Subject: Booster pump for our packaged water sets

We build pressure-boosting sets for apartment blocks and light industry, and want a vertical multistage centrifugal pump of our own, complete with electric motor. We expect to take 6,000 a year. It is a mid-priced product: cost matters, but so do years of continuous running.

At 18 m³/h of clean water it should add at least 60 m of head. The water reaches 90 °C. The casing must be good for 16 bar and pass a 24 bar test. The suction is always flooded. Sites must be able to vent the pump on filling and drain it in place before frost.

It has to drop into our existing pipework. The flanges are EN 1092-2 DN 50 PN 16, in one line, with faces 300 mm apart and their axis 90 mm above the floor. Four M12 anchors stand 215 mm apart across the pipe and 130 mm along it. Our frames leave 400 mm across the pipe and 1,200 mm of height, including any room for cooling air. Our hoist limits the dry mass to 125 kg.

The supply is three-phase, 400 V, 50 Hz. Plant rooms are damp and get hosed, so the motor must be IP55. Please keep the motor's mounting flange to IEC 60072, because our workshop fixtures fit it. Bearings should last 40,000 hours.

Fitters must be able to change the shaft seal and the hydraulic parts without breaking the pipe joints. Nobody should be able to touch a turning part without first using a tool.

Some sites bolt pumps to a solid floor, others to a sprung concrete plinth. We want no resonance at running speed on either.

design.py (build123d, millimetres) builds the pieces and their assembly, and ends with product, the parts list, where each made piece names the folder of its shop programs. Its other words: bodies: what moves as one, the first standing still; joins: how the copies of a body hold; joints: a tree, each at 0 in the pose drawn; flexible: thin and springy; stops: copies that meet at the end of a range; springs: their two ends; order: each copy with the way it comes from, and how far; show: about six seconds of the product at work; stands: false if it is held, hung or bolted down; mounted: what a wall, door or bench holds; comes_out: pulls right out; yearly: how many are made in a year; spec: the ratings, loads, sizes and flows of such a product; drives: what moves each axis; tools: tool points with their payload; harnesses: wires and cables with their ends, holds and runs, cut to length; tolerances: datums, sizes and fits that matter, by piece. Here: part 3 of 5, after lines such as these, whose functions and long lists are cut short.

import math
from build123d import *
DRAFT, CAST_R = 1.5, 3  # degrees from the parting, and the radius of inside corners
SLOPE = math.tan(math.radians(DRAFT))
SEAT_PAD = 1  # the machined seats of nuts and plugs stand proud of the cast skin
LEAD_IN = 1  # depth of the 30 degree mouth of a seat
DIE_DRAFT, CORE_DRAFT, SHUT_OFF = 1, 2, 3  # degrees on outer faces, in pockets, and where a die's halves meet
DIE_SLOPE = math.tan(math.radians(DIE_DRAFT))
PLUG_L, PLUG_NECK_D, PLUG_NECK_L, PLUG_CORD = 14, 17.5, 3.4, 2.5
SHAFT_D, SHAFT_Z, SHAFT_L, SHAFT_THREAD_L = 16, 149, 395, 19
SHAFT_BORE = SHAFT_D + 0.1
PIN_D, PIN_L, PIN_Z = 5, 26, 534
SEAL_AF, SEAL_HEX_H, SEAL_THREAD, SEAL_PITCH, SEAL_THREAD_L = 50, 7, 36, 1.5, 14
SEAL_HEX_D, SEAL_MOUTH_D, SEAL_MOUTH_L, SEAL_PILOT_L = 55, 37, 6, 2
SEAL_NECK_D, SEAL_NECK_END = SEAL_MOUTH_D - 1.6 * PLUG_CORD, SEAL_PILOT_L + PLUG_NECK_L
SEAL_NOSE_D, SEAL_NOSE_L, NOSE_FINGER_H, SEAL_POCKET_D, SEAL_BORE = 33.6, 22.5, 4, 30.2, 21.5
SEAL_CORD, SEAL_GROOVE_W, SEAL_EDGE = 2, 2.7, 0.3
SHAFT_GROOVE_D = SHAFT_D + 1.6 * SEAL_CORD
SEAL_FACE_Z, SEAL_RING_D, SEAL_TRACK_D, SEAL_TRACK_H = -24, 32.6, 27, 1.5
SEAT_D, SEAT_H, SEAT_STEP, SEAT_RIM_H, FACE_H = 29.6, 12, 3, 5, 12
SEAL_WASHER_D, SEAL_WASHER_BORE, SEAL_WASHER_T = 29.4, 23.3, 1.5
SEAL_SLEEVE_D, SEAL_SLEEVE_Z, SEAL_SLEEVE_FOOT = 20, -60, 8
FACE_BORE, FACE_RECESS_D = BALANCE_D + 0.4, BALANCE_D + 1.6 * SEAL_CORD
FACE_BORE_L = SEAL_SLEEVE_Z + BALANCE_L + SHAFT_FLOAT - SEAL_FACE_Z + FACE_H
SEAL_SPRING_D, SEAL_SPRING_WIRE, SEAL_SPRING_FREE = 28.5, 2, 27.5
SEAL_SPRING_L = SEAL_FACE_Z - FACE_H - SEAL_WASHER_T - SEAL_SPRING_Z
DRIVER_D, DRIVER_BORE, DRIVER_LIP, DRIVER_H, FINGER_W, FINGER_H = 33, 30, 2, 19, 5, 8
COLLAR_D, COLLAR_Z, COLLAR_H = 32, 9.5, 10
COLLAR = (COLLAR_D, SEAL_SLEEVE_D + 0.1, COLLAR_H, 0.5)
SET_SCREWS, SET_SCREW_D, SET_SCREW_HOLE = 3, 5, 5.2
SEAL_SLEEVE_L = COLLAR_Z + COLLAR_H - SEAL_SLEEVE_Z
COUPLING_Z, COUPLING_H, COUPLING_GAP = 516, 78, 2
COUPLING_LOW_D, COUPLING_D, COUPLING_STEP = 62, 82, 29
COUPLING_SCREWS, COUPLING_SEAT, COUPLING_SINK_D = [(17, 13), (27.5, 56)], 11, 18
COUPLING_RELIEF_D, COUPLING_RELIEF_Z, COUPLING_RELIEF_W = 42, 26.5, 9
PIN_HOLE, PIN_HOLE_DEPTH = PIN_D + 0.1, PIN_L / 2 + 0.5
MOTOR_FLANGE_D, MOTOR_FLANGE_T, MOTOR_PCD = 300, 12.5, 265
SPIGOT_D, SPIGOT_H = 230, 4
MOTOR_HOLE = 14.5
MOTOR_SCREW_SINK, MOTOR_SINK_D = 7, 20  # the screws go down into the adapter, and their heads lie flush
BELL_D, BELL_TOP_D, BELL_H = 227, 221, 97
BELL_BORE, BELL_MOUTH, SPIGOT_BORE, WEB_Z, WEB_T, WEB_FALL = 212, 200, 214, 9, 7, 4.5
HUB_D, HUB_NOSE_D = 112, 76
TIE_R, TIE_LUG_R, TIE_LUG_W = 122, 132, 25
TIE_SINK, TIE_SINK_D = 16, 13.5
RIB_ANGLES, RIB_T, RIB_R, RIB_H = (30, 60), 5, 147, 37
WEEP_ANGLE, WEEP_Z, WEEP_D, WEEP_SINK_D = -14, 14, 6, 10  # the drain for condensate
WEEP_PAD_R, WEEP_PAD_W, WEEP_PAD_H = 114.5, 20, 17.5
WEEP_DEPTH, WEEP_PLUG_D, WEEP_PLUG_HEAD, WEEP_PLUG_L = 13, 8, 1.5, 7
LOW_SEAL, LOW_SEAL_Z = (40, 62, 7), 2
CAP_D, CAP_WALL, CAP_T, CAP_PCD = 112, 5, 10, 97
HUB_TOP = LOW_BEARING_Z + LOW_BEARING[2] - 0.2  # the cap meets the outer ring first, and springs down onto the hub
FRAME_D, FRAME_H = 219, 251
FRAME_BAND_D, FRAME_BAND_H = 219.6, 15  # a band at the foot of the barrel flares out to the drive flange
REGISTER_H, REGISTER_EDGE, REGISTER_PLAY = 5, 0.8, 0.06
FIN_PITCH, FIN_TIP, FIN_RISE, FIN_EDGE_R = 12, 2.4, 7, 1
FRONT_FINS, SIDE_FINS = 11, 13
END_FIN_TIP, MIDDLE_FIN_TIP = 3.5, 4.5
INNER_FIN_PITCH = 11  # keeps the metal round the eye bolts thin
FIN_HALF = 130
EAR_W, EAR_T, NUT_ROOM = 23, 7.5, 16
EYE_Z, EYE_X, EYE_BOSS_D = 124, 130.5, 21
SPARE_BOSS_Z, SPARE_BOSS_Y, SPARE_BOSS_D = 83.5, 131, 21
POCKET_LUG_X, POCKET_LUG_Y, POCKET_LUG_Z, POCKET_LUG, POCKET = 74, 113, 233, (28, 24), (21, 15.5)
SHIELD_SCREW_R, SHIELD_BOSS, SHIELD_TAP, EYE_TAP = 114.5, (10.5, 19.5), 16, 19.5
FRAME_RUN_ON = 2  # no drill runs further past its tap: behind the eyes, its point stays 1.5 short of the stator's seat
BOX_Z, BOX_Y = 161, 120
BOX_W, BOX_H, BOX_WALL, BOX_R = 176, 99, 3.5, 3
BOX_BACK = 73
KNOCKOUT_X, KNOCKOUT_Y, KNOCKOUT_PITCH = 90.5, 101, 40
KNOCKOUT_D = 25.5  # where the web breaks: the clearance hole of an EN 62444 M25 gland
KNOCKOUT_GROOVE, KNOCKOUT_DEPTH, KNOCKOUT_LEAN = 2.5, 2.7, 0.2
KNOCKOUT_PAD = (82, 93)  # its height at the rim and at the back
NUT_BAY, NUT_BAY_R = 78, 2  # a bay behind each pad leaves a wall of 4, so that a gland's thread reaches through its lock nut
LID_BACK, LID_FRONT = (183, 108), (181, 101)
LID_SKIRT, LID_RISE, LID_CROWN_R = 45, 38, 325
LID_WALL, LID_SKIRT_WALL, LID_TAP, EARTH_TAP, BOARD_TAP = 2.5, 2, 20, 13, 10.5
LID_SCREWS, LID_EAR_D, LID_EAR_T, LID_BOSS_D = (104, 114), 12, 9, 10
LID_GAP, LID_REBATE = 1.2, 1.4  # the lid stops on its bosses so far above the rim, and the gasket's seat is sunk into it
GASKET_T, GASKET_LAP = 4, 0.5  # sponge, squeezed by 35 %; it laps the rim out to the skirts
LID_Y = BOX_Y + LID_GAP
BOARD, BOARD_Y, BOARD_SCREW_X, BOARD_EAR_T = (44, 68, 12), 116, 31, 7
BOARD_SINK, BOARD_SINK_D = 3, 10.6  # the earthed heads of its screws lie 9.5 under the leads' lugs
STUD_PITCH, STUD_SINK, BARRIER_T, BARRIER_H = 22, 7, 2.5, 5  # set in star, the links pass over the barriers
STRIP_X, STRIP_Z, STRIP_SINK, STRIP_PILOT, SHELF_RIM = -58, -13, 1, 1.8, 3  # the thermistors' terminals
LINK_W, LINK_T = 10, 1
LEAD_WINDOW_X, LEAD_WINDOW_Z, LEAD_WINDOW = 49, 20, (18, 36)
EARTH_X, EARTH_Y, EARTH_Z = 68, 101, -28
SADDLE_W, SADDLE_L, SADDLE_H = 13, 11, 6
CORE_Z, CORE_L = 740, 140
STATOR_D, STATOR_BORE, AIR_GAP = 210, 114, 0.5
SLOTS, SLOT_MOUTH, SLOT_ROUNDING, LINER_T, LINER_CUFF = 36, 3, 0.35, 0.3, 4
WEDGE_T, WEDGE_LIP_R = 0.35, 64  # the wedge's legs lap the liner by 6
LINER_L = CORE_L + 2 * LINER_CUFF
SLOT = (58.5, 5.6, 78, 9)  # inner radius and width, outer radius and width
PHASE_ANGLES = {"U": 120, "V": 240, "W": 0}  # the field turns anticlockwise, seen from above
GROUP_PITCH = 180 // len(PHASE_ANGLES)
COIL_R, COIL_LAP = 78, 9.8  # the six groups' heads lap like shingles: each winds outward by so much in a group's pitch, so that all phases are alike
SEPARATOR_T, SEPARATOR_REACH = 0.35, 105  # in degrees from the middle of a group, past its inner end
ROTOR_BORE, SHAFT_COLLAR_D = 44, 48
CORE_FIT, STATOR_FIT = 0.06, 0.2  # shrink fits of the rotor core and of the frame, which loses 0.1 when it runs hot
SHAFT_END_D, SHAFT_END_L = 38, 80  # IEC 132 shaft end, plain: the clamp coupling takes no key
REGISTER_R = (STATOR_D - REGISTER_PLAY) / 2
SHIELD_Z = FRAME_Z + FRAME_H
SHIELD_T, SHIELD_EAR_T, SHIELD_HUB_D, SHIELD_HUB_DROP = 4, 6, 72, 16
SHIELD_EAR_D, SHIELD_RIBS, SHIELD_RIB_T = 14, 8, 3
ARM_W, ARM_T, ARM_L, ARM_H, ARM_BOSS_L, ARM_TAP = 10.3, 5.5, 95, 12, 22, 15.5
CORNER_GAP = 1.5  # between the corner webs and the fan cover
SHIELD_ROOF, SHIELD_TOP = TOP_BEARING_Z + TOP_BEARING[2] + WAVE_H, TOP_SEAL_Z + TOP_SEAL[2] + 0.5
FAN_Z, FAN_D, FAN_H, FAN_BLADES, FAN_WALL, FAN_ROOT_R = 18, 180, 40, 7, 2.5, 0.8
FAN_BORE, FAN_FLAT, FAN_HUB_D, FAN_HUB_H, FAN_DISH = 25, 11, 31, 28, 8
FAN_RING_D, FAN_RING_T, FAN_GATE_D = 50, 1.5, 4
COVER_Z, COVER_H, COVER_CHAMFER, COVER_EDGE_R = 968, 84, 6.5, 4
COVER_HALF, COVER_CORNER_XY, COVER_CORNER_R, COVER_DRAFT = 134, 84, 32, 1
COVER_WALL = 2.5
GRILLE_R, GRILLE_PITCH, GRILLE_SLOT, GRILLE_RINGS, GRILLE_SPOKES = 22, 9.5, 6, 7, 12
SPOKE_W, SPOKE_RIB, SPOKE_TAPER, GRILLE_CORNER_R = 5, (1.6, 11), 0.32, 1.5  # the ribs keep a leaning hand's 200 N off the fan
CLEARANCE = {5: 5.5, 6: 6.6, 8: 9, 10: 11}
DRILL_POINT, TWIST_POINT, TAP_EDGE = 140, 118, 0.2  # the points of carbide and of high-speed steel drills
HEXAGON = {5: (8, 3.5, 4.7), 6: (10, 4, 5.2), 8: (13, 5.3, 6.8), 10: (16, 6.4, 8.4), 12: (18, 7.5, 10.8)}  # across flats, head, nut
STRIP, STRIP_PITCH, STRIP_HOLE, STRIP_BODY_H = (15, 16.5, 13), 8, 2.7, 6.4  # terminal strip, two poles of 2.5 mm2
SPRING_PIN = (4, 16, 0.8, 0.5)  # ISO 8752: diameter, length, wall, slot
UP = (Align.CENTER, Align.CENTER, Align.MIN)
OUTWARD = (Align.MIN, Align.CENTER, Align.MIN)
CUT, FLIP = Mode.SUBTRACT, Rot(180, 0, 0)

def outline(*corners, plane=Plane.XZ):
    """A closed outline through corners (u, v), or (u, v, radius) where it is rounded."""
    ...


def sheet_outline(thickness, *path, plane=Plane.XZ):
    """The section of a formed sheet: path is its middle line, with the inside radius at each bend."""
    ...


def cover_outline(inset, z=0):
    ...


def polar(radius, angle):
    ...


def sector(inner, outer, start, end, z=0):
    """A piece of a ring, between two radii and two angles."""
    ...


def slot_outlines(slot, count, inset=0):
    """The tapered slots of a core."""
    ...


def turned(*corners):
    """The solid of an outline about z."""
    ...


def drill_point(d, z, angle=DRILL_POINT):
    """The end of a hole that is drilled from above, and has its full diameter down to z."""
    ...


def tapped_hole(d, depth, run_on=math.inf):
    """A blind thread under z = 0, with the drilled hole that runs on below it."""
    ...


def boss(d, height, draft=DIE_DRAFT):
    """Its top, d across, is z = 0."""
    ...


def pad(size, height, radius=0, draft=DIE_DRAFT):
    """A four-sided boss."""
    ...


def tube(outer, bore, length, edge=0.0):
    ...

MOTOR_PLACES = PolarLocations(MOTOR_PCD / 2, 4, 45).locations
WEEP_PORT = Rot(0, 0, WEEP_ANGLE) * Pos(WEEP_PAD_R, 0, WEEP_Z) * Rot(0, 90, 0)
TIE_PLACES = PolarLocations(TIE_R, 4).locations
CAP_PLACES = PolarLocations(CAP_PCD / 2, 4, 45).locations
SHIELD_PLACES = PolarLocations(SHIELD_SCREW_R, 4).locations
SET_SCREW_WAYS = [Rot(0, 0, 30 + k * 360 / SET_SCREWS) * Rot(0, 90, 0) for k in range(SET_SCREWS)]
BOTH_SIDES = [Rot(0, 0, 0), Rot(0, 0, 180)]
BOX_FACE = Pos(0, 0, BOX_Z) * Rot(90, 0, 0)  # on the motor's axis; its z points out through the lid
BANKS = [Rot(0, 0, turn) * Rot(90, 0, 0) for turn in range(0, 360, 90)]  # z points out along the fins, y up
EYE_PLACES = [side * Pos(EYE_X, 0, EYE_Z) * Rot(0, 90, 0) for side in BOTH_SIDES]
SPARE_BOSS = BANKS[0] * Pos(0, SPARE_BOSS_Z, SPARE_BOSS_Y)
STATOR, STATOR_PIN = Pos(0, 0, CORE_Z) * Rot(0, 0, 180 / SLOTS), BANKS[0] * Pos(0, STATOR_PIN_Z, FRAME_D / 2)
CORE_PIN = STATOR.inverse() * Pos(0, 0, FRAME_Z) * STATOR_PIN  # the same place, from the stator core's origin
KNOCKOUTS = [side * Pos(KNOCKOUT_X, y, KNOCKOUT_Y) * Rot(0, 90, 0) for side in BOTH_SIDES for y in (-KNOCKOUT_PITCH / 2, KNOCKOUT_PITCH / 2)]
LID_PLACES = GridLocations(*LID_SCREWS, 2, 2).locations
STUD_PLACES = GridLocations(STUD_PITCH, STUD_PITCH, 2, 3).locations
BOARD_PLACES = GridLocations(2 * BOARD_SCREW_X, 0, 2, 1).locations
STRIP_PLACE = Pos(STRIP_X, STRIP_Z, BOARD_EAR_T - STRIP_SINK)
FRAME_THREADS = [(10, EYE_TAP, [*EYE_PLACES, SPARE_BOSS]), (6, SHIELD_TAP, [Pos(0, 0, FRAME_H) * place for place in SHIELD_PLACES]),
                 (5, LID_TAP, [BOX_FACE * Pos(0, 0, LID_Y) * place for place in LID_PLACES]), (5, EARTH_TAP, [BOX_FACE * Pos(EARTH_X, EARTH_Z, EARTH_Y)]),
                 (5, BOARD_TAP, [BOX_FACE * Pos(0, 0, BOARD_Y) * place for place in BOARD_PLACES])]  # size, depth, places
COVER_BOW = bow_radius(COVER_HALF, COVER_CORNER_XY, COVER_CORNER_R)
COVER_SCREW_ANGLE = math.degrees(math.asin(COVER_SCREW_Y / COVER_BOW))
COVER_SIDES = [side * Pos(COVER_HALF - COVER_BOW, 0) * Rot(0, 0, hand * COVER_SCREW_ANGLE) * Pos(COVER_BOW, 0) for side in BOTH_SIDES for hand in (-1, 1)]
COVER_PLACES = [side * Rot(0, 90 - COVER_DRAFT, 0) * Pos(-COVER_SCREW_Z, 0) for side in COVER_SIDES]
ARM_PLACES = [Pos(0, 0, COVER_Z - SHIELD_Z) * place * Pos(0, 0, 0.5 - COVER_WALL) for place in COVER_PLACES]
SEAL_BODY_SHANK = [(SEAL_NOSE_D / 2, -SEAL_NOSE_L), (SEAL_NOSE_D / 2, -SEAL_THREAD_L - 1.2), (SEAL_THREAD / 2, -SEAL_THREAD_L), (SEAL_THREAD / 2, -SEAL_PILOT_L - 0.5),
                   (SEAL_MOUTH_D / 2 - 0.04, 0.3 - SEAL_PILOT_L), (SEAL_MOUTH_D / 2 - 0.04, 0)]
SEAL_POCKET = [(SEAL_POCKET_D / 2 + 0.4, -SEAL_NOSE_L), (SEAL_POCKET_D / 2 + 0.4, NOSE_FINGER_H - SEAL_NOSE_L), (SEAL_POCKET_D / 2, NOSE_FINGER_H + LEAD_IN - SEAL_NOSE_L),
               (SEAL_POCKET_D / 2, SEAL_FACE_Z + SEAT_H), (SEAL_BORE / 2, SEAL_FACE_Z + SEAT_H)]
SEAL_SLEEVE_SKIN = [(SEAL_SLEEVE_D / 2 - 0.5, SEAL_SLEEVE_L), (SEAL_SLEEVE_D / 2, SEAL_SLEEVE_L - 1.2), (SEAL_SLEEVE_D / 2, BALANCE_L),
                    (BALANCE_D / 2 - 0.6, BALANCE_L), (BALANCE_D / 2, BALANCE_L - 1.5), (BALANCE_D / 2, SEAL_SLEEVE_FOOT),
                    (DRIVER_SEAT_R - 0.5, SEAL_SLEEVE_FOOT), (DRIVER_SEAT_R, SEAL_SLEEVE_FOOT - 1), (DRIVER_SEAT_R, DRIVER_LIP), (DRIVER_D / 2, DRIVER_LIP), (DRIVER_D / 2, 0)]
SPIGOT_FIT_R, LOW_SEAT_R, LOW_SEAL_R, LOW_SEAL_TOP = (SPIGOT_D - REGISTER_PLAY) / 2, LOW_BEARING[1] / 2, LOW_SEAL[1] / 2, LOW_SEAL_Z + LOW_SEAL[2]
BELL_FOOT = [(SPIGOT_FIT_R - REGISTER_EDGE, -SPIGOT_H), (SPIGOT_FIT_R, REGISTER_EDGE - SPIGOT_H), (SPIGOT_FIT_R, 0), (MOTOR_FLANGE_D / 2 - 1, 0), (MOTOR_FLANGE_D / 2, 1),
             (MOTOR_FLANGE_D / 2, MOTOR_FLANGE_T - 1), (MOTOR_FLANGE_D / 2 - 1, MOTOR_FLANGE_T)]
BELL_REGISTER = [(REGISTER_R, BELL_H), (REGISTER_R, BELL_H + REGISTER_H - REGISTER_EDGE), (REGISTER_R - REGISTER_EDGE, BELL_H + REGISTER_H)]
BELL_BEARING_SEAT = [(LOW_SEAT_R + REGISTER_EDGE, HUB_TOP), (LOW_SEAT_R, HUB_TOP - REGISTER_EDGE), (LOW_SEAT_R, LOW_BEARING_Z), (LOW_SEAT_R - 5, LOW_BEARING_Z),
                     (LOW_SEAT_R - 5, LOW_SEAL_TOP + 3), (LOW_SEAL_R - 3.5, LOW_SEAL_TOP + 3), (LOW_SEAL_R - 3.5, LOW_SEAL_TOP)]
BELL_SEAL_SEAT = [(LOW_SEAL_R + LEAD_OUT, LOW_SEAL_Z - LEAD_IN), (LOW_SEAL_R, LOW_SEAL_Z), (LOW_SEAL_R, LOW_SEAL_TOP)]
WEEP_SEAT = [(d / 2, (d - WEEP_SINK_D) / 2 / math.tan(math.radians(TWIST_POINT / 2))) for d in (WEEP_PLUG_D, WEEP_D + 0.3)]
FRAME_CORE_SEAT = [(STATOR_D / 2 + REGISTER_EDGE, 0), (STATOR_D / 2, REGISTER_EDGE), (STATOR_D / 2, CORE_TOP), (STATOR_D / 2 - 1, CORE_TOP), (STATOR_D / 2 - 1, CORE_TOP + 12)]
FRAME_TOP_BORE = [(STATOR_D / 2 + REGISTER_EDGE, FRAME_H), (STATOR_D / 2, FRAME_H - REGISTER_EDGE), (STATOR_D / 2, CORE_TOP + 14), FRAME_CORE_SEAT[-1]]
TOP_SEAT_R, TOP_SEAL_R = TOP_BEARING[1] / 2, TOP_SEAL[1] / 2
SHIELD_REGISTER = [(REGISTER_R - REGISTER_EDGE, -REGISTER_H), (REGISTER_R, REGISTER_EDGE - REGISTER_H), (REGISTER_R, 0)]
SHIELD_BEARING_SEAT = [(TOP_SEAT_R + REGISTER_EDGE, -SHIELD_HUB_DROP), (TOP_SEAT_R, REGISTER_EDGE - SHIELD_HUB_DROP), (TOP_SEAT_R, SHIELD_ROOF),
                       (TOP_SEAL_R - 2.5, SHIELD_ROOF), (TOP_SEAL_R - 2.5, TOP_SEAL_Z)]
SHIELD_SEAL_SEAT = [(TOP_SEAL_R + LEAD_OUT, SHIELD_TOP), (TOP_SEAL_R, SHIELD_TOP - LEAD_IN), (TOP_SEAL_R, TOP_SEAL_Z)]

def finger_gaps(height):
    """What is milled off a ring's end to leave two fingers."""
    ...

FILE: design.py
def finger_notches(height):
    """Where two fingers key a carbide ring."""
    with BuildPart() as notches:
        with PolarLocations(DRIVER_BORE / 2 - 0.4, 2):
            Box(FINGER_W, FINGER_W + 0.2, height, align=OUTWARD)
    return notches.part


def make_seal_body():
    """A pilot under the hexagon centres it in the head, its O-ring lies in the neck between pilot and thread, and two fingers keep the seat from turning."""
    with BuildPart() as body:
        with BuildSketch():
            RegularPolygon(SEAL_AF / 2, 6, major_radius=False)
            Circle(SEAL_HEX_D / 2, mode=Mode.INTERSECT)
        extrude(amount=SEAL_HEX_H)
        revolve(outline((0, -SEAL_NOSE_L), *SEAL_BODY_SHANK, (0, 0)), Axis.Z)
        with Locations((0, 0, -SEAL_NECK_END)):
            add(tube(SEAL_AF, SEAL_NECK_D, PLUG_NECK_L), mode=CUT)
        Hole(SEAL_BORE / 2)
        revolve(outline((SEAL_BORE / 2, -SEAL_NOSE_L), *SEAL_POCKET), Axis.Z, mode=CUT)
        with Locations((0, 0, -SEAL_NOSE_L)):
            add(finger_gaps(NOSE_FINGER_H), mode=CUT)
    return body.part


def make_seal_seat():
    """The fixed ring; its lapped face is z = 0."""
    with BuildPart() as seat:
        Cylinder(SEAL_RING_D / 2, SEAT_RIM_H, align=UP)
        Cylinder(SEAT_D / 2, SEAT_H - SEAT_STEP, align=UP)
        Cylinder(SEAL_TRACK_D / 2, SEAT_H, align=UP)
        chamfer(seat.edges().sort_by(Axis.Z)[-1], SEAL_EDGE)
        Hole(SEAL_BORE / 2)
        add(finger_notches(SEAT_H), mode=CUT)
    return seat.part


def make_seal_face():
    """The turning ring; it slides on the sleeve's step, with a recess for its O-ring and two notches for the driver."""
    with BuildPart() as face:
        Cylinder(SEAL_RING_D / 2, FACE_H - SEAL_TRACK_H, align=UP)
        Cylinder(SEAL_TRACK_D / 2, FACE_H, align=UP)
        Hole(SEAL_BORE / 2)
        Cylinder(FACE_BORE / 2, FACE_BORE_L, align=UP, mode=CUT)
        Cylinder(FACE_RECESS_D / 2, SEAL_GROOVE_W, align=UP, mode=CUT)
        add(finger_notches(FACE_H), mode=CUT)
    return face.part


def make_seal_washer():
    return tube(SEAL_WASHER_D, SEAL_WASHER_BORE, SEAL_WASHER_T)


def make_seal_spring():
    return tube(SEAL_SPRING_D, SEAL_SPRING_D - 2 * SEAL_SPRING_WIRE, SEAL_SPRING_L)


def make_seal_sleeve():
    with BuildPart() as sleeve:
        revolve(outline((0, SEAL_SLEEVE_L), *SEAL_SLEEVE_SKIN, (0, 0)), Axis.Z)
        Hole(SHAFT_BORE / 2)
        chamfer(sleeve.edges(Select.LAST).filter_by(GeomType.CIRCLE), SEAL_EDGE)
        with Locations((0, 0, SEAL_SLEEVE_FOOT / 2)):
            Cylinder(SHAFT_GROOVE_D / 2, SEAL_GROOVE_W, mode=CUT)
        with Locations((0, 0, SEAL_SLEEVE_L - COLLAR_H / 2)), Locations(SET_SCREW_WAYS):
            Cylinder(SET_SCREW_HOLE / 2, SEAL_SLEEVE_D, align=UP, mode=CUT)
    return sleeve.part


def make_seal_driver():
    with BuildPart() as driver:
        add(tube(DRIVER_D, DRIVER_BORE, DRIVER_H + FINGER_H, SEAL_EDGE))
        with Locations((0, 0, DRIVER_H)):
            add(finger_gaps(FINGER_H), mode=CUT)
    return driver.part


def make_seal_collar():
    with BuildPart() as collar:
        add(tube(*COLLAR))
        with Locations((0, 0, COLLAR_H / 2)), Locations(SET_SCREW_WAYS):
            Cylinder(SET_SCREW_D / 2, COLLAR_D, align=UP, mode=CUT)
    return collar.part


def coupling_body(face):
    """A half as it is cast, from the axis toward -y, with its flat side at y = face."""
    low, high = COUPLING_LOW_D / 2, COUPLING_D / 2
    with BuildPart() as body:
        revolve(outline((0, -1), (low, -1), (low, COUPLING_STEP - 4, 5), (high, COUPLING_STEP + 10, 5), (high, COUPLING_H + 1), (0, COUPLING_H + 1)), Axis.Z)
        ends = [(y, -SLOPE * y) for y in (face, -COUPLING_D)]
        extrude(outline(*ends, *[(y, COUPLING_H - z) for y, z in ends[::-1]], plane=Plane.YZ), COUPLING_D, both=True, mode=Mode.INTERSECT)
        fillet(body.edges().filter_by(GeomType.ELLIPSE), 2)
    return body.part


def coupling_relief():
    """The cored room that parts the two bores."""
    near, far, rim = COUPLING_RELIEF_Z, COUPLING_RELIEF_Z + COUPLING_RELIEF_W, COUPLING_RELIEF_D / 2
    return turned((0, near - 1), (rim, near + 1, CAST_R), (rim, far - 1, CAST_R), (0, far + 1))


def make_coupling_half():
    """Each half has two counterbored holes on one side and two tapped holes on the other."""
    with BuildPart() as half:
        add(coupling_body(-COUPLING_GAP / 2))
        add(coupling_relief(), mode=CUT)
        Hole(SHAFT_D / 2)
        with Locations((0, 0, COUPLING_RELIEF_Z + COUPLING_RELIEF_W / 2)):
            Cylinder(SHAFT_END_D / 2, COUPLING_H, align=UP, mode=CUT)
        for x, z in COUPLING_SCREWS:
            with Locations(Pos(x, -COUPLING_D / 2, z) * Rot(90, 0, 0)):
                CounterBoreHole(CLEARANCE[10] / 2, COUPLING_SINK_D / 2, COUPLING_D / 2 - COUPLING_SEAT)
            with Locations(Pos(-x, 0, z) * Rot(90, 0, 0)):
                Hole(10 / 2)
        with Locations(Pos(0, 0, PIN_Z - COUPLING_Z) * Rot(-90, 0, 0)):
            add(turned((0, 0), (PIN_HOLE / 2, 0), *drill_point(PIN_HOLE, -PIN_HOLE_DEPTH)), mode=CUT)
    return half.part


# ================================================================ motor housing
def flange_rib():
    foot, sole = BELL_D / 2 - 4, MOTOR_FLANGE_T - 3
    with BuildPart() as rib:
        extrude(outline((foot, sole), (RIB_R + 2, sole), (foot, MOTOR_FLANGE_T + RIB_H + 2)), RIB_T, both=True)
        with Locations((RIB_R, 0, MOTOR_FLANGE_T + RIB_H + 4)):
            add(pad((RIB_R, RIB_T - 1), 2 * RIB_H, draft=DRAFT), mode=Mode.INTERSECT)
        fillet(rib.edges().sort_by(SortBy.LENGTH)[-2:], 1.8)
    return rib.part


def bell_room():
    """The cored room for the lower coil head, round the bearing's hub; its floor falls to the drain, and its mouth is closed in."""
    hub, web, mouth = HUB_D / 2, WEB_Z + SEAT_PAD + WEB_T, BELL_MOUTH / 2
    return turned((0, HUB_TOP), (hub, HUB_TOP), (hub + 1, web, CAST_R), (BELL_BORE / 2, web - WEB_FALL, CAST_R), (BELL_BORE / 2, BELL_H - 18, CAST_R), (mouth, BELL_H - 6, CAST_R),
                  (mouth, BELL_H + REGISTER_H), (0, BELL_H + REGISTER_H))


def bell_body():
    """The outside of the drive flange, with four lugs for the tie screws and eight ribs. Its underside is hollow."""
    nose, seats, hollow = HUB_NOSE_D / 2, HUB_D / 2, SPIGOT_BORE / 2
    with BuildPart() as bell:
        revolve(outline((0, LOW_SEAL_Z - LEAD_IN), (nose, LOW_SEAL_Z - LEAD_IN), (nose, WEB_Z), (seats, WEB_Z), (seats + 2, WEB_Z + SEAT_PAD),
                        (hollow - 1, WEB_Z + SEAT_PAD - WEB_FALL, CAST_R), (hollow, -SPIGOT_H), *BELL_FOOT, (BELL_D / 2, MOTOR_FLANGE_T), (BELL_TOP_D / 2, BELL_H),
                        *BELL_REGISTER, (0, BELL_H + REGISTER_H)), Axis.Z)
        with Locations((0, 0, BELL_H)), PolarLocations(TIE_LUG_R - 21, 4):
            add(pad((40, TIE_LUG_W - 2), BELL_H - MOTOR_FLANGE_T + 1, 4, 1.2))
        roots = bell.edges(Select.NEW).filter_by(lambda edge: edge.bounding_box().size.Z > BELL_H / 2)
        fillet(roots, CAST_R + 1)
        fillet(bell.faces().filter_by(Plane.XY).filter_by_position(Axis.Z, MOTOR_FLANGE_T - 0.1, MOTOR_FLANGE_T + 0.1)[0].inner_wires()[0].edges(), CAST_R)
        with Locations([Rot(0, 0, quarter + angle) for quarter in range(0, 360, 90) for angle in RIB_ANGLES]):
            add(flange_rib())
        fillet(bell.edges(Select.NEW), CAST_R - 0.5)
        with Locations(Rot(0, 0, WEEP_ANGLE) * Pos(WEEP_PAD_R - 3, 0, MOTOR_FLANGE_T + WEEP_PAD_H)):
            add(pad((6, WEEP_PAD_W), WEEP_PAD_H + 1, 1, DRAFT))
    return bell.part


def make_drive_flange():
    with BuildPart() as flange:
        add(bell_body())
        add(bell_room(), mode=CUT)
        revolve(outline((0, HUB_TOP), *BELL_BEARING_SEAT, *BELL_SEAL_SEAT[::-1], (0, LOW_SEAL_Z - LEAD_IN)), Axis.Z, mode=CUT)
        with Locations(CAP_PLACES):
            Hole(CLEARANCE[6] / 2)
        with Locations((0, 0, MOTOR_FLANGE_T)), Locations(MOTOR_PLACES):
            CounterBoreHole(MOTOR_HOLE / 2, MOTOR_SINK_D / 2, MOTOR_SCREW_SINK)
        with Locations(TIE_PLACES), Locations(FLIP):
            CounterBoreHole(CLEARANCE[8] / 2, TIE_SINK_D / 2, TIE_SINK, BELL_H)
        with Locations(WEEP_PORT):  # the drill that sinks the plug's seat leaves a gutter across the flange
            for d, depth in ((WEEP_SINK_D, 0), (WEEP_D, WEEP_DEPTH)):
                add(turned((0, BELL_H), (d / 2, BELL_H), *drill_point(d, -depth, TWIST_POINT)), mode=CUT)
    return flange.part


def make_weep_plug():
    """A rubber bung, drawn at its free size."""
    r = WEEP_D / 2
    return turned((0, WEEP_PLUG_HEAD), (WEEP_PLUG_D / 2 - 0.1, WEEP_PLUG_HEAD, 1), *WEEP_SEAT, (r + 0.05, 1.5 - WEEP_PLUG_L), (r - 0.6, -WEEP_PLUG_L), (0, -WEEP_PLUG_L))

def fin_outline(k):
    """Fin k from the middle of the bank that points to +x; its tip follows the fan cover."""
    y = k * (INNER_FIN_PITCH if abs(k) == 1 else FIN_PITCH)
    tip = (MIDDLE_FIN_TIP if k == 0 else END_FIN_TIP if abs(k) == SIDE_FINS // 2 else FIN_TIP) / 2
    bow = COVER_BOW - COVER_HALF + FIN_HALF
    start, end = math.sqrt((FRAME_D / 2 - 2) ** 2 - y**2), FIN_HALF - bow + math.sqrt(bow**2 - y**2)
    root = tip + (end - start) * DIE_SLOPE
    return outline((start, y - root), (end, y - tip, FIN_EDGE_R), (end, y + tip, FIN_EDGE_R), (start, y + root), plane=Plane.XY)


def fin_banks():
    """Four banks of parallel fins, each drawn by one slide of the die."""
    with BuildSketch() as banks:
        with Locations(Rot(0, 0, 45)):
            Circle(FRAME_D / 2)
        for turn, count in ((0, SIDE_FINS), (90, FRONT_FINS)):
            with PolarLocations(0, 2, turn):
                add([fin_outline(k - count // 2) for k in range(count)])
        fillet(banks.vertices().filter_by(lambda corner: abs(math.hypot(corner.X, corner.Y) - FRAME_D / 2) < 0.01 and abs(corner.X - corner.Y) > 1), FIN_EDGE_R)
    return banks.sketch


def fin_reliefs():
    """Where the fins are cut back: at their lower ends, for the lid and its ears, and for the tie screws' nuts."""
    with BuildPart() as reliefs:
        revolve(outline((STATOR_D / 2 + 2, 0), (FRAME_D / 2 + 45, 0), (FRAME_D / 2 + 45, 1.5 * FIN_RISE)), Axis.Z)
        with Locations(BOX_FACE * Pos(0, 0, BOX_BACK + 5) * FLIP):
            add(pad((LID_BACK[0], LID_BACK[1] + 1), FIN_HALF))
        with Locations(BOX_FACE * Pos(0, 0, BOX_Y - 1) * FLIP), Locations(LID_PLACES):
            add(pad((LID_EAR_D + 10, LID_EAR_D + 3), FIN_PITCH, draft=CORE_DRAFT))
        with Locations(BANKS), Locations(Pos(0, 0, STATOR_D / 2) * FLIP):
            add(pad((FIN_PITCH, 2 * (EAR_T + NUT_ROOM)), FIN_HALF / 4, draft=CORE_DRAFT))
    return reliefs.part


def frame_ear():
    """An ear for a tie screw, as it lies on a bank; two cheeks keep the nut from turning."""
    half, high, length = HEXAGON[8][0] / 2, EAR_T + HEXAGON[8][2], FIN_HALF + 1 - STATOR_D / 2
    with BuildPart() as ear:
        with Locations((0, 0, FIN_HALF + 1)):
            add(pad((EAR_W, 2 * high), length))
        cheek = [(half, STATOR_D / 2), (half + 1.5 * DIE_SLOPE * length, FIN_HALF + 1)]
        extrude(outline(*cheek, *[(-x, z) for x, z in cheek[::-1]], plane=Plane.XZ.offset(-EAR_T)), high, dir=(0, 1, 0), mode=CUT)
        extrude(outline((EAR_T, STATOR_D / 2), (EAR_T, TIE_R - half - 1.5), (EAR_T + 2, STATOR_D / 2), plane=Plane.YZ), half + 1, both=True)  # a ramp at its root
    return ear.part


def pocket_lugs():
    """Two hollow lugs under the corners of the fan cover, as they lie on a bank; the outer wall of each runs on downward."""
    deep, (width, height) = POCKET_LUG_Y - BOX_BACK, POCKET_LUG
    with BuildPart() as lugs:
        with Locations((POCKET_LUG_X, POCKET_LUG_Z, POCKET_LUG_Y)):
            add(pad(POCKET_LUG, deep, 1.5))
            with Locations(((width - BOX_WALL) / 2, -height / 2, -6)):
                add(pad((BOX_WALL, 8), deep - 6, 1))
        with BuildSketch(Plane.YX.offset(-POCKET_LUG_Y)) as mouth:
            with Locations((POCKET_LUG_Z, POCKET_LUG_X)):
                Trapezoid(*POCKET, 82, rotation=90)
            fillet(mouth.vertices(), 2.5)
        extrude(amount=deep, taper=CORE_DRAFT, mode=CUT)
        mirror(about=Plane.YZ)
    return lugs.part


def knockout_pad_outline(play=0.0, top=BOX_Y):
    """The pad on the box's side, seen along x, about the middle of the box."""
    rim, back = KNOCKOUT_PAD[0] / 2 + play, KNOCKOUT_PAD[1] / 2 + play
    return outline((-back, BOX_BACK), (back, BOX_BACK), (rim, top), (-rim, top), plane=Plane.YZ)


def stepped_rim(x, y, step_x, step_y, radius):
    """The corners of the box's rim, which steps out at the knock-outs."""
    quarter = [(step_x, step_y, radius), (x, step_y), (x, y, BOX_R)]
    half = [*quarter, *[(-u, *rest) for u, *rest in quarter[::-1]]]
    return [*half, *[(-u, -v, *rest) for u, v, *rest in half]]


BOX_MOUTH = stepped_rim(BOX_W / 2 - BOX_WALL, BOX_H / 2 - BOX_WALL, KNOCKOUT_X - BOX_WALL, NUT_BAY / 2, NUT_BAY_R)
GASKET_RIM = stepped_rim(BOX_W / 2 + GASKET_LAP, BOX_H / 2 + GASKET_LAP, KNOCKOUT_X + GASKET_LAP, KNOCKOUT_PAD[0] / 2, NUT_BAY_R)
GASKET_MOUTH = [(u * (BOX_W / 2 - BOX_WALL), v * (BOX_H / 2 - BOX_WALL), BOX_R) for u, v in ((1, 1), (-1, 1), (-1, -1), (1, -1))]


def frame_box():
    """The terminal box as it is cast on the frame; z runs from the motor's axis out through the lid."""
    deep, ring, slug = BOX_Y - BOX_BACK, KNOCKOUT_D / 2, KNOCKOUT_D / 2 - KNOCKOUT_GROOVE
    with BuildPart() as box:
        with Locations((0, 0, BOX_Y)):
            add(pad((BOX_W, BOX_H), deep, BOX_R))
        extrude(knockout_pad_outline(), KNOCKOUT_X, both=True)
        with Locations(BOTH_SIDES), Locations(Pos(FIN_HALF - FIN_PITCH, 0, BOX_BACK + 1.3) * Rot(0, 90, 0)):  # the pads run on across the end fins
            add(pad((2.6, KNOCKOUT_PAD[1] + 3), FIN_HALF - FIN_PITCH - BOX_W / 2 + 2))
        extrude(outline(*BOX_MOUTH, plane=Plane(Pos(0, 0, BOX_Y) * FLIP)), deep, taper=DRAFT, mode=CUT)
        with Locations((0, 0, LID_Y)), Locations(LID_PLACES):
            add(boss(LID_BOSS_D, deep))
        with Locations((0, 0, BOX_Y - 2)), GridLocations(LID_SCREWS[0], LID_SCREWS[1] - LID_EAR_D, 2, 2):  # webs tie these bosses to the box
            add(pad((FIN_TIP, 6), deep - 8))
        with Locations((0, 0, BOARD_Y)), Locations(BOARD_PLACES):
            add(boss(14, BOARD_Y - BOX_BACK, CORE_DRAFT))
        with Locations((EARTH_X, EARTH_Z, EARTH_Y)):
            add(boss(11, EARTH_Y - BOX_BACK, CORE_DRAFT))
        with Locations(KNOCKOUTS):
            add(turned((ring + KNOCKOUT_LEAN, 0), (ring, -KNOCKOUT_DEPTH), (slug, -KNOCKOUT_DEPTH), (slug - KNOCKOUT_LEAN, 0)), mode=CUT)
    return box.part


def frame_barrel(stock):
    """The barrel with its ears, lugs, bosses and terminal box."""
    with BuildPart() as barrel:
        with Locations(BANKS):
            add(frame_ear())
            with Locations((0, FRAME_H, SHIELD_SCREW_R + SHIELD_BOSS[0] / 2)):  # for the end shield's screws
                add(pad((SHIELD_BOSS[0], 2 * SHIELD_BOSS[1]), 20, 3))
        with Locations((0, 0, -stock)):
            Cylinder(FRAME_D, FRAME_H + 2 * stock, align=UP, mode=Mode.INTERSECT)
            Cylinder(FRAME_D / 2, FRAME_H + 2 * stock, align=UP, rotation=(0, 0, 45))
            Cone(BELL_TOP_D / 2, FRAME_BAND_D / 2, FRAME_BAND_H + stock, align=UP, rotation=(0, 0, 45))
        for places, d in ((EYE_PLACES, EYE_BOSS_D), (SPARE_BOSS, SPARE_BOSS_D)):
            with Locations(places):
                add(boss(d, FIN_HALF - STATOR_D / 2))
        with Locations(BANKS[::2]):
            add(pocket_lugs())
        with Locations(BOX_FACE):
            add(frame_box())
    return barrel.part


def frame_body(stock=0):
    """The outside of the frame, with stock on both end faces and two windows for the winding's leads."""
    with BuildPart() as frame:
        extrude(fin_banks(), FRAME_H + stock, dir=(0, 0, 1))
        add(fin_reliefs(), mode=CUT)
        add(frame_barrel(stock))
        with Locations(BOX_FACE * Pos(0, LEAD_WINDOW_Z, BOX_BACK + 8) * FLIP), GridLocations(2 * LEAD_WINDOW_X, 0, 2, 1):
            add(pad(LEAD_WINDOW, BOX_Y - BOX_BACK, 5, CORE_DRAFT), mode=CUT)
    return frame.part


def pin_hole():
    return turned((0, 0), (SPRING_PIN[0] / 2, 0), *drill_point(SPRING_PIN[0], -SPRING_PIN[1] - 1, TWIST_POINT))


def make_motor_frame():
    with BuildPart() as frame:
        add(frame_body())
        revolve(outline((0, 0), *FRAME_CORE_SEAT, *FRAME_TOP_BORE[-2::-1], (0, FRAME_H)), Axis.Z, mode=CUT)
        add([place * tapped_hole(d, depth, FRAME_RUN_ON) for d, depth, places in FRAME_THREADS for place in places], mode=CUT)
        with Locations(TIE_PLACES):
            Cylinder(CLEARANCE[8] / 2, EAR_T, align=UP, mode=CUT)
        add(STATOR_PIN * pin_hole(), mode=CUT)
    return frame.part


def lid_body(inset, start):
    """The lid's outside from z = start, drawn in by inset."""
    with BuildPart() as body:
        for z, (width, height) in ((-LID_SKIRT, LID_BACK), (LID_RISE + 2, LID_FRONT)):
            with BuildSketch(Plane.XY.offset(z)):
                Rectangle(width - 2 * inset[0], height - 2 * inset[0])
        loft(ruled=True)
        with Locations(Pos(0, 0, LID_RISE - LID_CROWN_R) * Rot(90, 0, 0)):
            Cylinder(LID_CROWN_R - inset[1], 2 * BOX_H, mode=Mode.INTERSECT)
        fillet(body.edges().filter_by_position(Axis.Z, 1 - LID_SKIRT, LID_RISE), 2 if inset[0] else 3.5)
        split(bisect_by=Plane.XY.offset(start))
    return body.part


def lid_ears():
    """Their outline, on the lid's seat."""
    with BuildSketch() as ears:
        with GridLocations(LID_SCREWS[0], 0, 2, 1):
            SlotCenterToCenter(LID_SCREWS[1], LID_EAR_D, rotation=90)
    return ears.sketch


def lid_windows():
    """Where the skirts clear the pads of the knock-outs, the frame's barrel and the screws' bosses."""
    with BuildPart() as windows:
        extrude(Pos(0, 0, -LID_Y) * knockout_pad_outline(0.5, LID_Y + LID_REBATE), LID_BACK[0], both=True)
        with Locations(Pos(0, 0, -LID_Y) * Rot(90, 0, 0)):
            Cylinder(FRAME_D / 2 + 1.5, 2 * BOX_H)
        with Locations(LID_PLACES):
            add(pad((LID_EAR_D + 1, 2 * LID_EAR_D), LID_SKIRT + 1, draft=SHUT_OFF))
    return windows.part


def make_terminal_lid():
    """Its ears seat on the bosses at z = 0; its skirts reach back over the box to the frame."""
    with BuildPart() as lid:
        add(lid_body((0, 0), -LID_SKIRT - 1))
        extrude(lid_ears(), LID_EAR_T, taper=CORE_DRAFT)
        add(split(lid_body((LID_SKIRT_WALL, LID_WALL), -LID_SKIRT - 1), Plane.XY.offset(LID_REBATE), Keep.BOTTOM, mode=Mode.PRIVATE), mode=CUT)
        add(lid_body((LID_WALL + BOX_WALL, LID_WALL), -1), mode=CUT)
        add(lid_windows(), mode=CUT)
        with Locations((0, 0, LID_EAR_T)), Locations(LID_PLACES):
            add(boss(CLEARANCE[5], LID_EAR_T, CORE_DRAFT), mode=CUT)
    return lid.part


def make_lid_gasket():
    """Stuck into the lid's rebate, it comes off with the lid. It is drawn at its free thickness."""
    with BuildPart() as gasket:
        with BuildSketch():
            add(outline(*GASKET_RIM, plane=Plane.XY))
            add(outline(*GASKET_MOUTH, plane=Plane.XY), mode=CUT)
        extrude(amount=GASKET_T)
    return gasket.part


def make_terminal_board():
    """Barriers part the three pairs of studs, and a shelf on one ear carries the thermistors' terminal strip."""
    with BuildPart() as board:
        with BuildSketch():
            RectangleRounded(*BOARD[:2], 4)
        extrude(amount=BOARD[2], taper=DIE_DRAFT)
        with Locations((0, 0, BOARD[2] + BARRIER_H)), GridLocations(0, STUD_PITCH, 1, 2):
            add(pad((BOARD[0] - 4, BARRIER_T), BARRIER_H + 1, 1))
        fillet(board.edges(Select.NEW), 1)
        with BuildSketch():
            SlotCenterToCenter(2 * BOARD_SCREW_X, 14)
        extrude(amount=BOARD_EAR_T, taper=DIE_DRAFT)
        with Locations((STRIP_X / 2, STRIP_Z, BOARD_EAR_T)):
            add(pad((STRIP[0] + 2 * SHELF_RIM - STRIP_X, STRIP[1] + 2 * SHELF_RIM), BOARD_EAR_T, SHELF_RIM))
        with Locations(STRIP_PLACE * FLIP):  # a recess keeps the strip from turning on its one screw
            add(pad((STRIP[0] + 0.4, STRIP[1] + 0.4), STRIP_SINK), mode=CUT)
        with Locations(STRIP_PLACE):
            add(boss(STRIP_PILOT, BOARD_EAR_T, DIE_DRAFT / 2), mode=CUT)
        with BuildSketch():  # pockets keep the studs' heads from turning, and off the frame
            with Locations(STUD_PLACES):
                RegularPolygon(HEXAGON[5][0] / 2 + 0.2, 6, major_radius=False)
        extrude(amount=STUD_SINK, taper=DIE_DRAFT, mode=CUT)
        with Locations(Pos(0, 0, BOARD_EAR_T - BOARD_SINK) * FLIP), Locations(BOARD_PLACES):
            add(boss(BOARD_SINK_D, BOARD_SINK), mode=CUT)
        with Locations((0, 0, BOARD[2])), Locations(*STUD_PLACES, *BOARD_PLACES):
            add(boss(CLEARANCE[5] - 0.2, BOARD[2]), mode=CUT)
    return board.part


def make_earth_saddle():
    """Its cheeks keep the earth wire under the screw's washer."""
    cheek = (SADDLE_W + LINK_T) / 2
    with BuildPart() as saddle:
        extrude(sheet_outline(LINK_T, (-cheek, SADDLE_H), (-cheek, LINK_T / 2, LINK_T), (cheek, LINK_T / 2, LINK_T), (cheek, SADDLE_H)), SADDLE_L / 2, both=True)
        Hole(CLEARANCE[5] / 2)
    return saddle.part


def make_terminal_link():
    with BuildPart() as link:
        with BuildSketch():
            SlotCenterToCenter(STUD_PITCH, LINK_W)
            with GridLocations(STUD_PITCH, 0, 2, 1):
                Circle(CLEARANCE[5] / 2, mode=CUT)
        extrude(amount=LINK_T)
    return link.part


def shield_rib():
    hub, rim = SHIELD_HUB_D / 2 - 2, REGISTER_R - 3
    with BuildPart() as rib:
        extrude(outline((hub, 1), (hub, 3 - SHIELD_HUB_DROP), (rim, -2), (rim, 1)), SHIELD_RIB_T, both=True)
        with Locations(Pos(0, 0, -SHIELD_HUB_DROP) * FLIP):
            add(pad((FRAME_D, SHIELD_RIB_T - 1), 2 * SHIELD_HUB_DROP, draft=CORE_DRAFT), mode=Mode.INTERSECT)
    return rib.part


def shield_arms():
    """Four arms carry the fan cover, and run out as ribs toward the hub."""
    flank = [(0, ARM_W / 2), (-ARM_BOSS_L, ARM_W / 2, 4), (-ARM_BOSS_L - ARM_W, ARM_T / 2, 4), (-ARM_L, ARM_T / 2)]
    plan = outline(*flank, *[(x, -y, *radius) for x, y, *radius in flank[::-1]], plane=Plane.XY)
    with BuildPart() as arms:
        with BuildSketch(), Locations(COVER_SIDES):
            add(plan)
        extrude(amount=ARM_H, taper=CORE_DRAFT)
        extrude(cover_outline(COVER_WALL, COVER_Z - SHIELD_Z), COVER_H, dir=(0, 0, 1), taper=COVER_DRAFT, mode=Mode.INTERSECT)
        Cone(SHIELD_HUB_D / 2, REGISTER_R - 5, ARM_H, align=UP, mode=CUT)
    return arms.part


def shield_corners():
    """Four webs shut the corners of the fan cover, from one bank of fins to the next: no finger gets to the fan, and all its air passes the fins."""
    with BuildPart() as webs:
        with BuildSketch():
            add(cover_outline(COVER_WALL + CORNER_GAP))
            Rectangle((FRONT_FINS - 1) * FIN_PITCH, 2 * COVER_HALF, mode=CUT)
            with PolarLocations(COVER_HALF - COVER_BOW, 2):
                add(sector(COVER_BOW - COVER_HALF, COVER_BOW, -COVER_SCREW_ANGLE, COVER_SCREW_ANGLE), mode=CUT)
            Circle(REGISTER_R, mode=CUT)
        extrude(amount=SHIELD_T, taper=CORE_DRAFT)
    return webs.part


def shield_body():
    """A ribbed plate with its register, the hub for bearing and seal, four ears, four arms and four corner webs."""
    hub, collar, ledge = SHIELD_HUB_D / 2, TOP_SEAL_R + 4, SHIELD_ROOF + SHIELD_T
    with BuildPart() as shield:
        revolve(outline((hub - 0.8, -SHIELD_HUB_DROP), (hub, 0, 2), (REGISTER_R - 4.4, 0, 1.5), (REGISTER_R - 4, -REGISTER_H), *SHIELD_REGISTER, (FRAME_D / 2, 0),
                        (FRAME_D / 2 - 0.2, SHIELD_T, 1.5), (hub, SHIELD_T, 2), (hub - 0.4, ledge, 3.5), (collar + 0.4, ledge, 1.5), (collar, SHIELD_TOP),
                        *SHIELD_SEAL_SEAT, *SHIELD_BEARING_SEAT[::-1]), Axis.Z)
        with PolarLocations(0, SHIELD_RIBS, 180 / SHIELD_RIBS):
            add(shield_rib())
        fillet(shield.edges(Select.NEW), 1)
        with BuildSketch(), PolarLocations(SHIELD_SCREW_R - SHIELD_EAR_D / 2, 4):
            SlotCenterToCenter(SHIELD_EAR_D, SHIELD_EAR_D)
        extrude(amount=SHIELD_EAR_T, taper=CORE_DRAFT)
        fillet(shield.edges(Select.NEW).filter_by_position(Axis.Z, 0.1, ARM_H), 1)
        add(shield_arms())
        fillet(shield.edges(Select.NEW).filter_by_position(Axis.Z, 0.1, ARM_H), 2)
        add(shield_corners())
    return shield.part


def make_end_shield():
    with BuildPart() as shield:
        add(shield_body())
        with Locations(SHIELD_PLACES):
            Hole(CLEARANCE[6] / 2)
        with Locations(ARM_PLACES):
            add(tapped_hole(5, ARM_TAP), mode=CUT)
    return shield.part


def cap_body():
    ring, bore = LOW_SEAT_R - 4, SHAFT_COLLAR_D / 2 + 0.5
    with BuildPart() as cap:
        revolve(outline((bore, 2), (ring - 0.5, 2, 1), (ring, 0), (CAP_D / 2, 0), (CAP_D / 2 - 0.2, CAP_WALL, 0.5), (bore + 0.3, CAP_WALL)), Axis.Z)
        with Locations((0, 0, CAP_T)), Locations(CAP_PLACES):
            add(boss(11, CAP_T - 1, CORE_DRAFT))
        fillet(cap.edges(Select.NEW), 1)
    return cap.part


def make_bearing_cap():
    """Clamps the outer ring of the drive-end bearing."""
    with BuildPart() as cap:
        add(cap_body())
        with Locations(CAP_PLACES):
            Hole(6 / 2)
    return cap.part


def fan_bore(play):
    with BuildSketch() as bore:
        Circle(FAN_BORE / 2 + play)
        with Locations((FAN_FLAT + play, 0)):
            Rectangle(FAN_BORE, FAN_BORE, align=(Align.MIN, Align.CENTER), mode=CUT)
    return bore.sketch


def fan_stiffener():
    """A ring under the fan's back with two bosses: one takes the gate, the other balances it."""
    ring, root, tip = FAN_RING_D / 2, FAN_RING_T / 2, FAN_RING_T / 2 - DIE_SLOPE * FAN_DISH
    with BuildPart() as stiffener:
        revolve(outline((ring - root, FAN_DISH), (ring - tip, 0), (ring + tip, 0), (ring + root, FAN_DISH)), Axis.Z)
        with PolarLocations(ring, 2, 90), Locations(FLIP):
            add(boss(FAN_GATE_D, FAN_DISH))
        fillet(stiffener.edges(Select.NEW).filter_by_position(Axis.Z, 1, FAN_DISH - 1), 2 * FAN_ROOT_R)
    return stiffener.part


def make_fan():
    """Straight radial blades on a dished back, for either way of turning; the hub follows the shaft's flat with an even wall."""
    rim, back = FAN_D / 2, FAN_DISH + FAN_WALL
    with BuildPart() as fan:
        revolve(outline((0, FAN_DISH), (rim / 2, FAN_DISH, 20), (rim, 0), (rim - 0.1, FAN_WALL), (rim / 2, back, 20), (0, back)), Axis.Z)
        for length in (FAN_HUB_H - FAN_DISH, -FAN_DISH):
            with BuildSketch(Plane.XY.offset(FAN_DISH)) as hub:
                add(fan_bore((FAN_HUB_D - FAN_BORE) / 2))
                fillet(hub.vertices(), FAN_WALL)
            extrude(amount=length, taper=DIE_DRAFT)
        fillet([edge for face in fan.faces().filter_by(Plane.XY) for edge in face.inner_wires().edges()], 1)
        add(fan_stiffener())
        fillet([edge for edge in fan.edges(Select.LAST) if abs(edge.center().Z - FAN_DISH) < 0.01], FAN_ROOT_R)
        with PolarLocations(0, FAN_BLADES, 180):
            add(fan_blade())
        fillet(fan.edges(Select.NEW), FAN_ROOT_R)
        with BuildPart(mode=CUT):  # the bore fits in its middle half, and opens toward both ends
            extrude(fan_bore(0.25), FAN_HUB_H / 3, taper=CORE_DRAFT)
            extrude(fan_bore(0), FAN_HUB_H / 2)
            mirror(about=Plane.XY.offset(FAN_HUB_H / 2))
    return fan.part


def fan_blade():
    hub, rim = FAN_HUB_D / 2, FAN_D / 2
    with BuildPart() as blade:
        extrude(outline((hub - 1.5, FAN_DISH + 1), (rim / 2, FAN_DISH + 1), (rim - 1.5, 1.5), (rim - 2.5, FAN_H, 5), (rim / 2, FAN_H, 8),
                        (hub + 6, FAN_HUB_H - 3), (hub - 1.5, FAN_HUB_H - 3)), FAN_WALL, both=True)
        with BuildSketch(Plane.YZ):
            Trapezoid(FAN_WALL, FAN_H + 1, 89.4, align=(Align.CENTER, Align.MIN))
        extrude(amount=rim, mode=Mode.INTERSECT)
    return blade.part


def cover_body(inset):
    with BuildPart() as body:
        extrude(cover_outline(inset), COVER_H - inset, dir=(0, 0, 1), taper=COVER_DRAFT)
        chamfer(body.edges().group_by(Axis.Z)[-1], COVER_CHAMFER - 0.6 * inset)
        fillet(body.edges().filter_by(lambda edge: edge.bounding_box().min.Z > 1 > edge.bounding_box().size.Z), COVER_EDGE_R - inset)
    return body.part


def cover_ribs():
    """A rib under each spoke, from a ring in the middle; beyond the grille it runs out into the top."""
    (thick, high), draft, seam = SPOKE_RIB, DIE_DRAFT / 2, 180 / GRILLE_SPOKES
    foot, ring, grille = COVER_H - COVER_WALL - high, GRILLE_R - SPOKE_W / 2, GRILLE_R + GRILLE_RINGS * GRILLE_PITCH
    root = thick / 2 + (COVER_H - foot) * math.tan(math.radians(draft))
    with BuildPart() as ribs:
        revolve(outline((ring - root, COVER_H), (ring - thick / 2, foot), (ring + thick / 2, foot), (ring + root, COVER_H), plane=Plane.XZ.rotated((0, 0, seam))), Axis.Z)
        with Locations(Pos(0, 0, foot) * FLIP), PolarLocations(ring + COVER_HALF / 2, GRILLE_SPOKES):
            add(pad((COVER_HALF, thick), COVER_H - foot, draft=draft))
        fillet(ribs.edges(Select.NEW).filter_by_position(Axis.Z, foot + 1, COVER_H - 1), 1)
        add(cover_body(COVER_WALL / 2), mode=Mode.INTERSECT)
        with Locations((0, 0, foot)):
            Cone(grille, grille + (COVER_H - foot) / SPOKE_TAPER, COVER_H - foot, align=UP, rotation=(0, 0, seam), mode=Mode.INTERSECT)
    return ribs.part


def cover_shell():
    """The air comes in through rings of slots that no finger passes, between ribbed spokes."""
    with BuildPart() as cover:
        add(cover_body(0))
        add(cover_body(COVER_WALL), mode=CUT)
        add(cover_ribs())
        fillet(cover.edges(Select.NEW), SPOKE_RIB[0] / 2.5)
        with BuildSketch(Plane.XY.offset(COVER_H)) as slots:
            for k in reversed(range(GRILLE_RINGS)):
                Circle(GRILLE_R + k * GRILLE_PITCH + GRILLE_SLOT)
                Circle(GRILLE_R + k * GRILLE_PITCH, mode=CUT)
            with PolarLocations(0, GRILLE_SPOKES):
                Rectangle(COVER_HALF, SPOKE_W, align=(Align.MIN, Align.CENTER), mode=CUT)
            fillet(slots.vertices(), GRILLE_CORNER_R)
        extrude(amount=-COVER_WALL, taper=SHUT_OFF, mode=CUT)
    return cover.part


def make_fan_cover():
    with BuildPart() as cover:
        add(cover_shell())
        with Locations(COVER_PLACES):
            Cylinder(CLEARANCE[5] / 2, 4 * COVER_WALL, mode=CUT)
    return cover.part


# ================================================================ stator and rotor
def stator_stack(stock=0):
    with BuildPart() as core:
        with BuildSketch():
            Circle((STATOR_D + STATOR_FIT) / 2 + stock)
            Circle(STATOR_BORE / 2 - stock, mode=CUT)
            add(slot_outlines(SLOT, SLOTS), mode=CUT)
            with PolarLocations(STATOR_BORE / 2, SLOTS):
                Rectangle(6, SLOT_MOUTH, mode=CUT)
        extrude(amount=CORE_L)
    return core.part


def make_stator_core():
    """The pin's hole is drilled through frame and core together, once they are joined; here each gets its own."""
    with BuildPart() as core:
        add(stator_stack())
        add(CORE_PIN * pin_hole(), mode=CUT)
    return core.part


def make_slot_liner():
    """It runs round under the tips of the teeth, up to the slot's mouth. The origin lies on the motor's axis."""
    with BuildPart() as liner:
        with BuildSketch():
            add(slot_outlines(SLOT, 1))
            add(slot_outlines(SLOT, 1, LINER_T), mode=CUT)
            Rectangle(2 * WEDGE_LIP_R, SLOT_MOUTH, mode=CUT)
        extrude(amount=LINER_L)
    return liner.part


def make_slot_wedge():
    """A channel of film that lies inside the liner's lips, and shuts the wires in. The origin lies on the motor's axis."""
    with BuildPart() as wedge:
        with BuildSketch():
            add(slot_outlines(SLOT, 1, LINER_T))
            add(slot_outlines(SLOT, 1, LINER_T + WEDGE_T), mode=CUT)
            Rectangle(2 * WEDGE_LIP_R, STATOR_D, mode=Mode.INTERSECT)
        extrude(amount=LINER_L)
    return wedge.part


def head_arcs(start, end):
    """A group's head winds outward in three arcs, each concentric with those of the groups that it laps: centre, radius and two angles."""
    limits = (start, -GROUP_PITCH / 2, GROUP_PITCH / 2, end)
    return [(Pos(*polar(COIL_LAP, 90 + k * GROUP_PITCH)), COIL_R + k * COIL_LAP, *limits[k + 1:k + 3]) for k in (-1, 0, 1)]


SEPARATOR_ARCS = head_arcs(-SEPARATOR_REACH, SEPARATOR_REACH)[:-1]


def head_radius(phase, angle):
    """How far from the motor's axis the middle of a phase's head passes this angle."""
    return math.sqrt(COIL_R**2 - COIL_LAP**2) + COIL_LAP * ((angle - PHASE_ANGLES[phase] + 90) % 180 - 90) / GROUP_PITCH
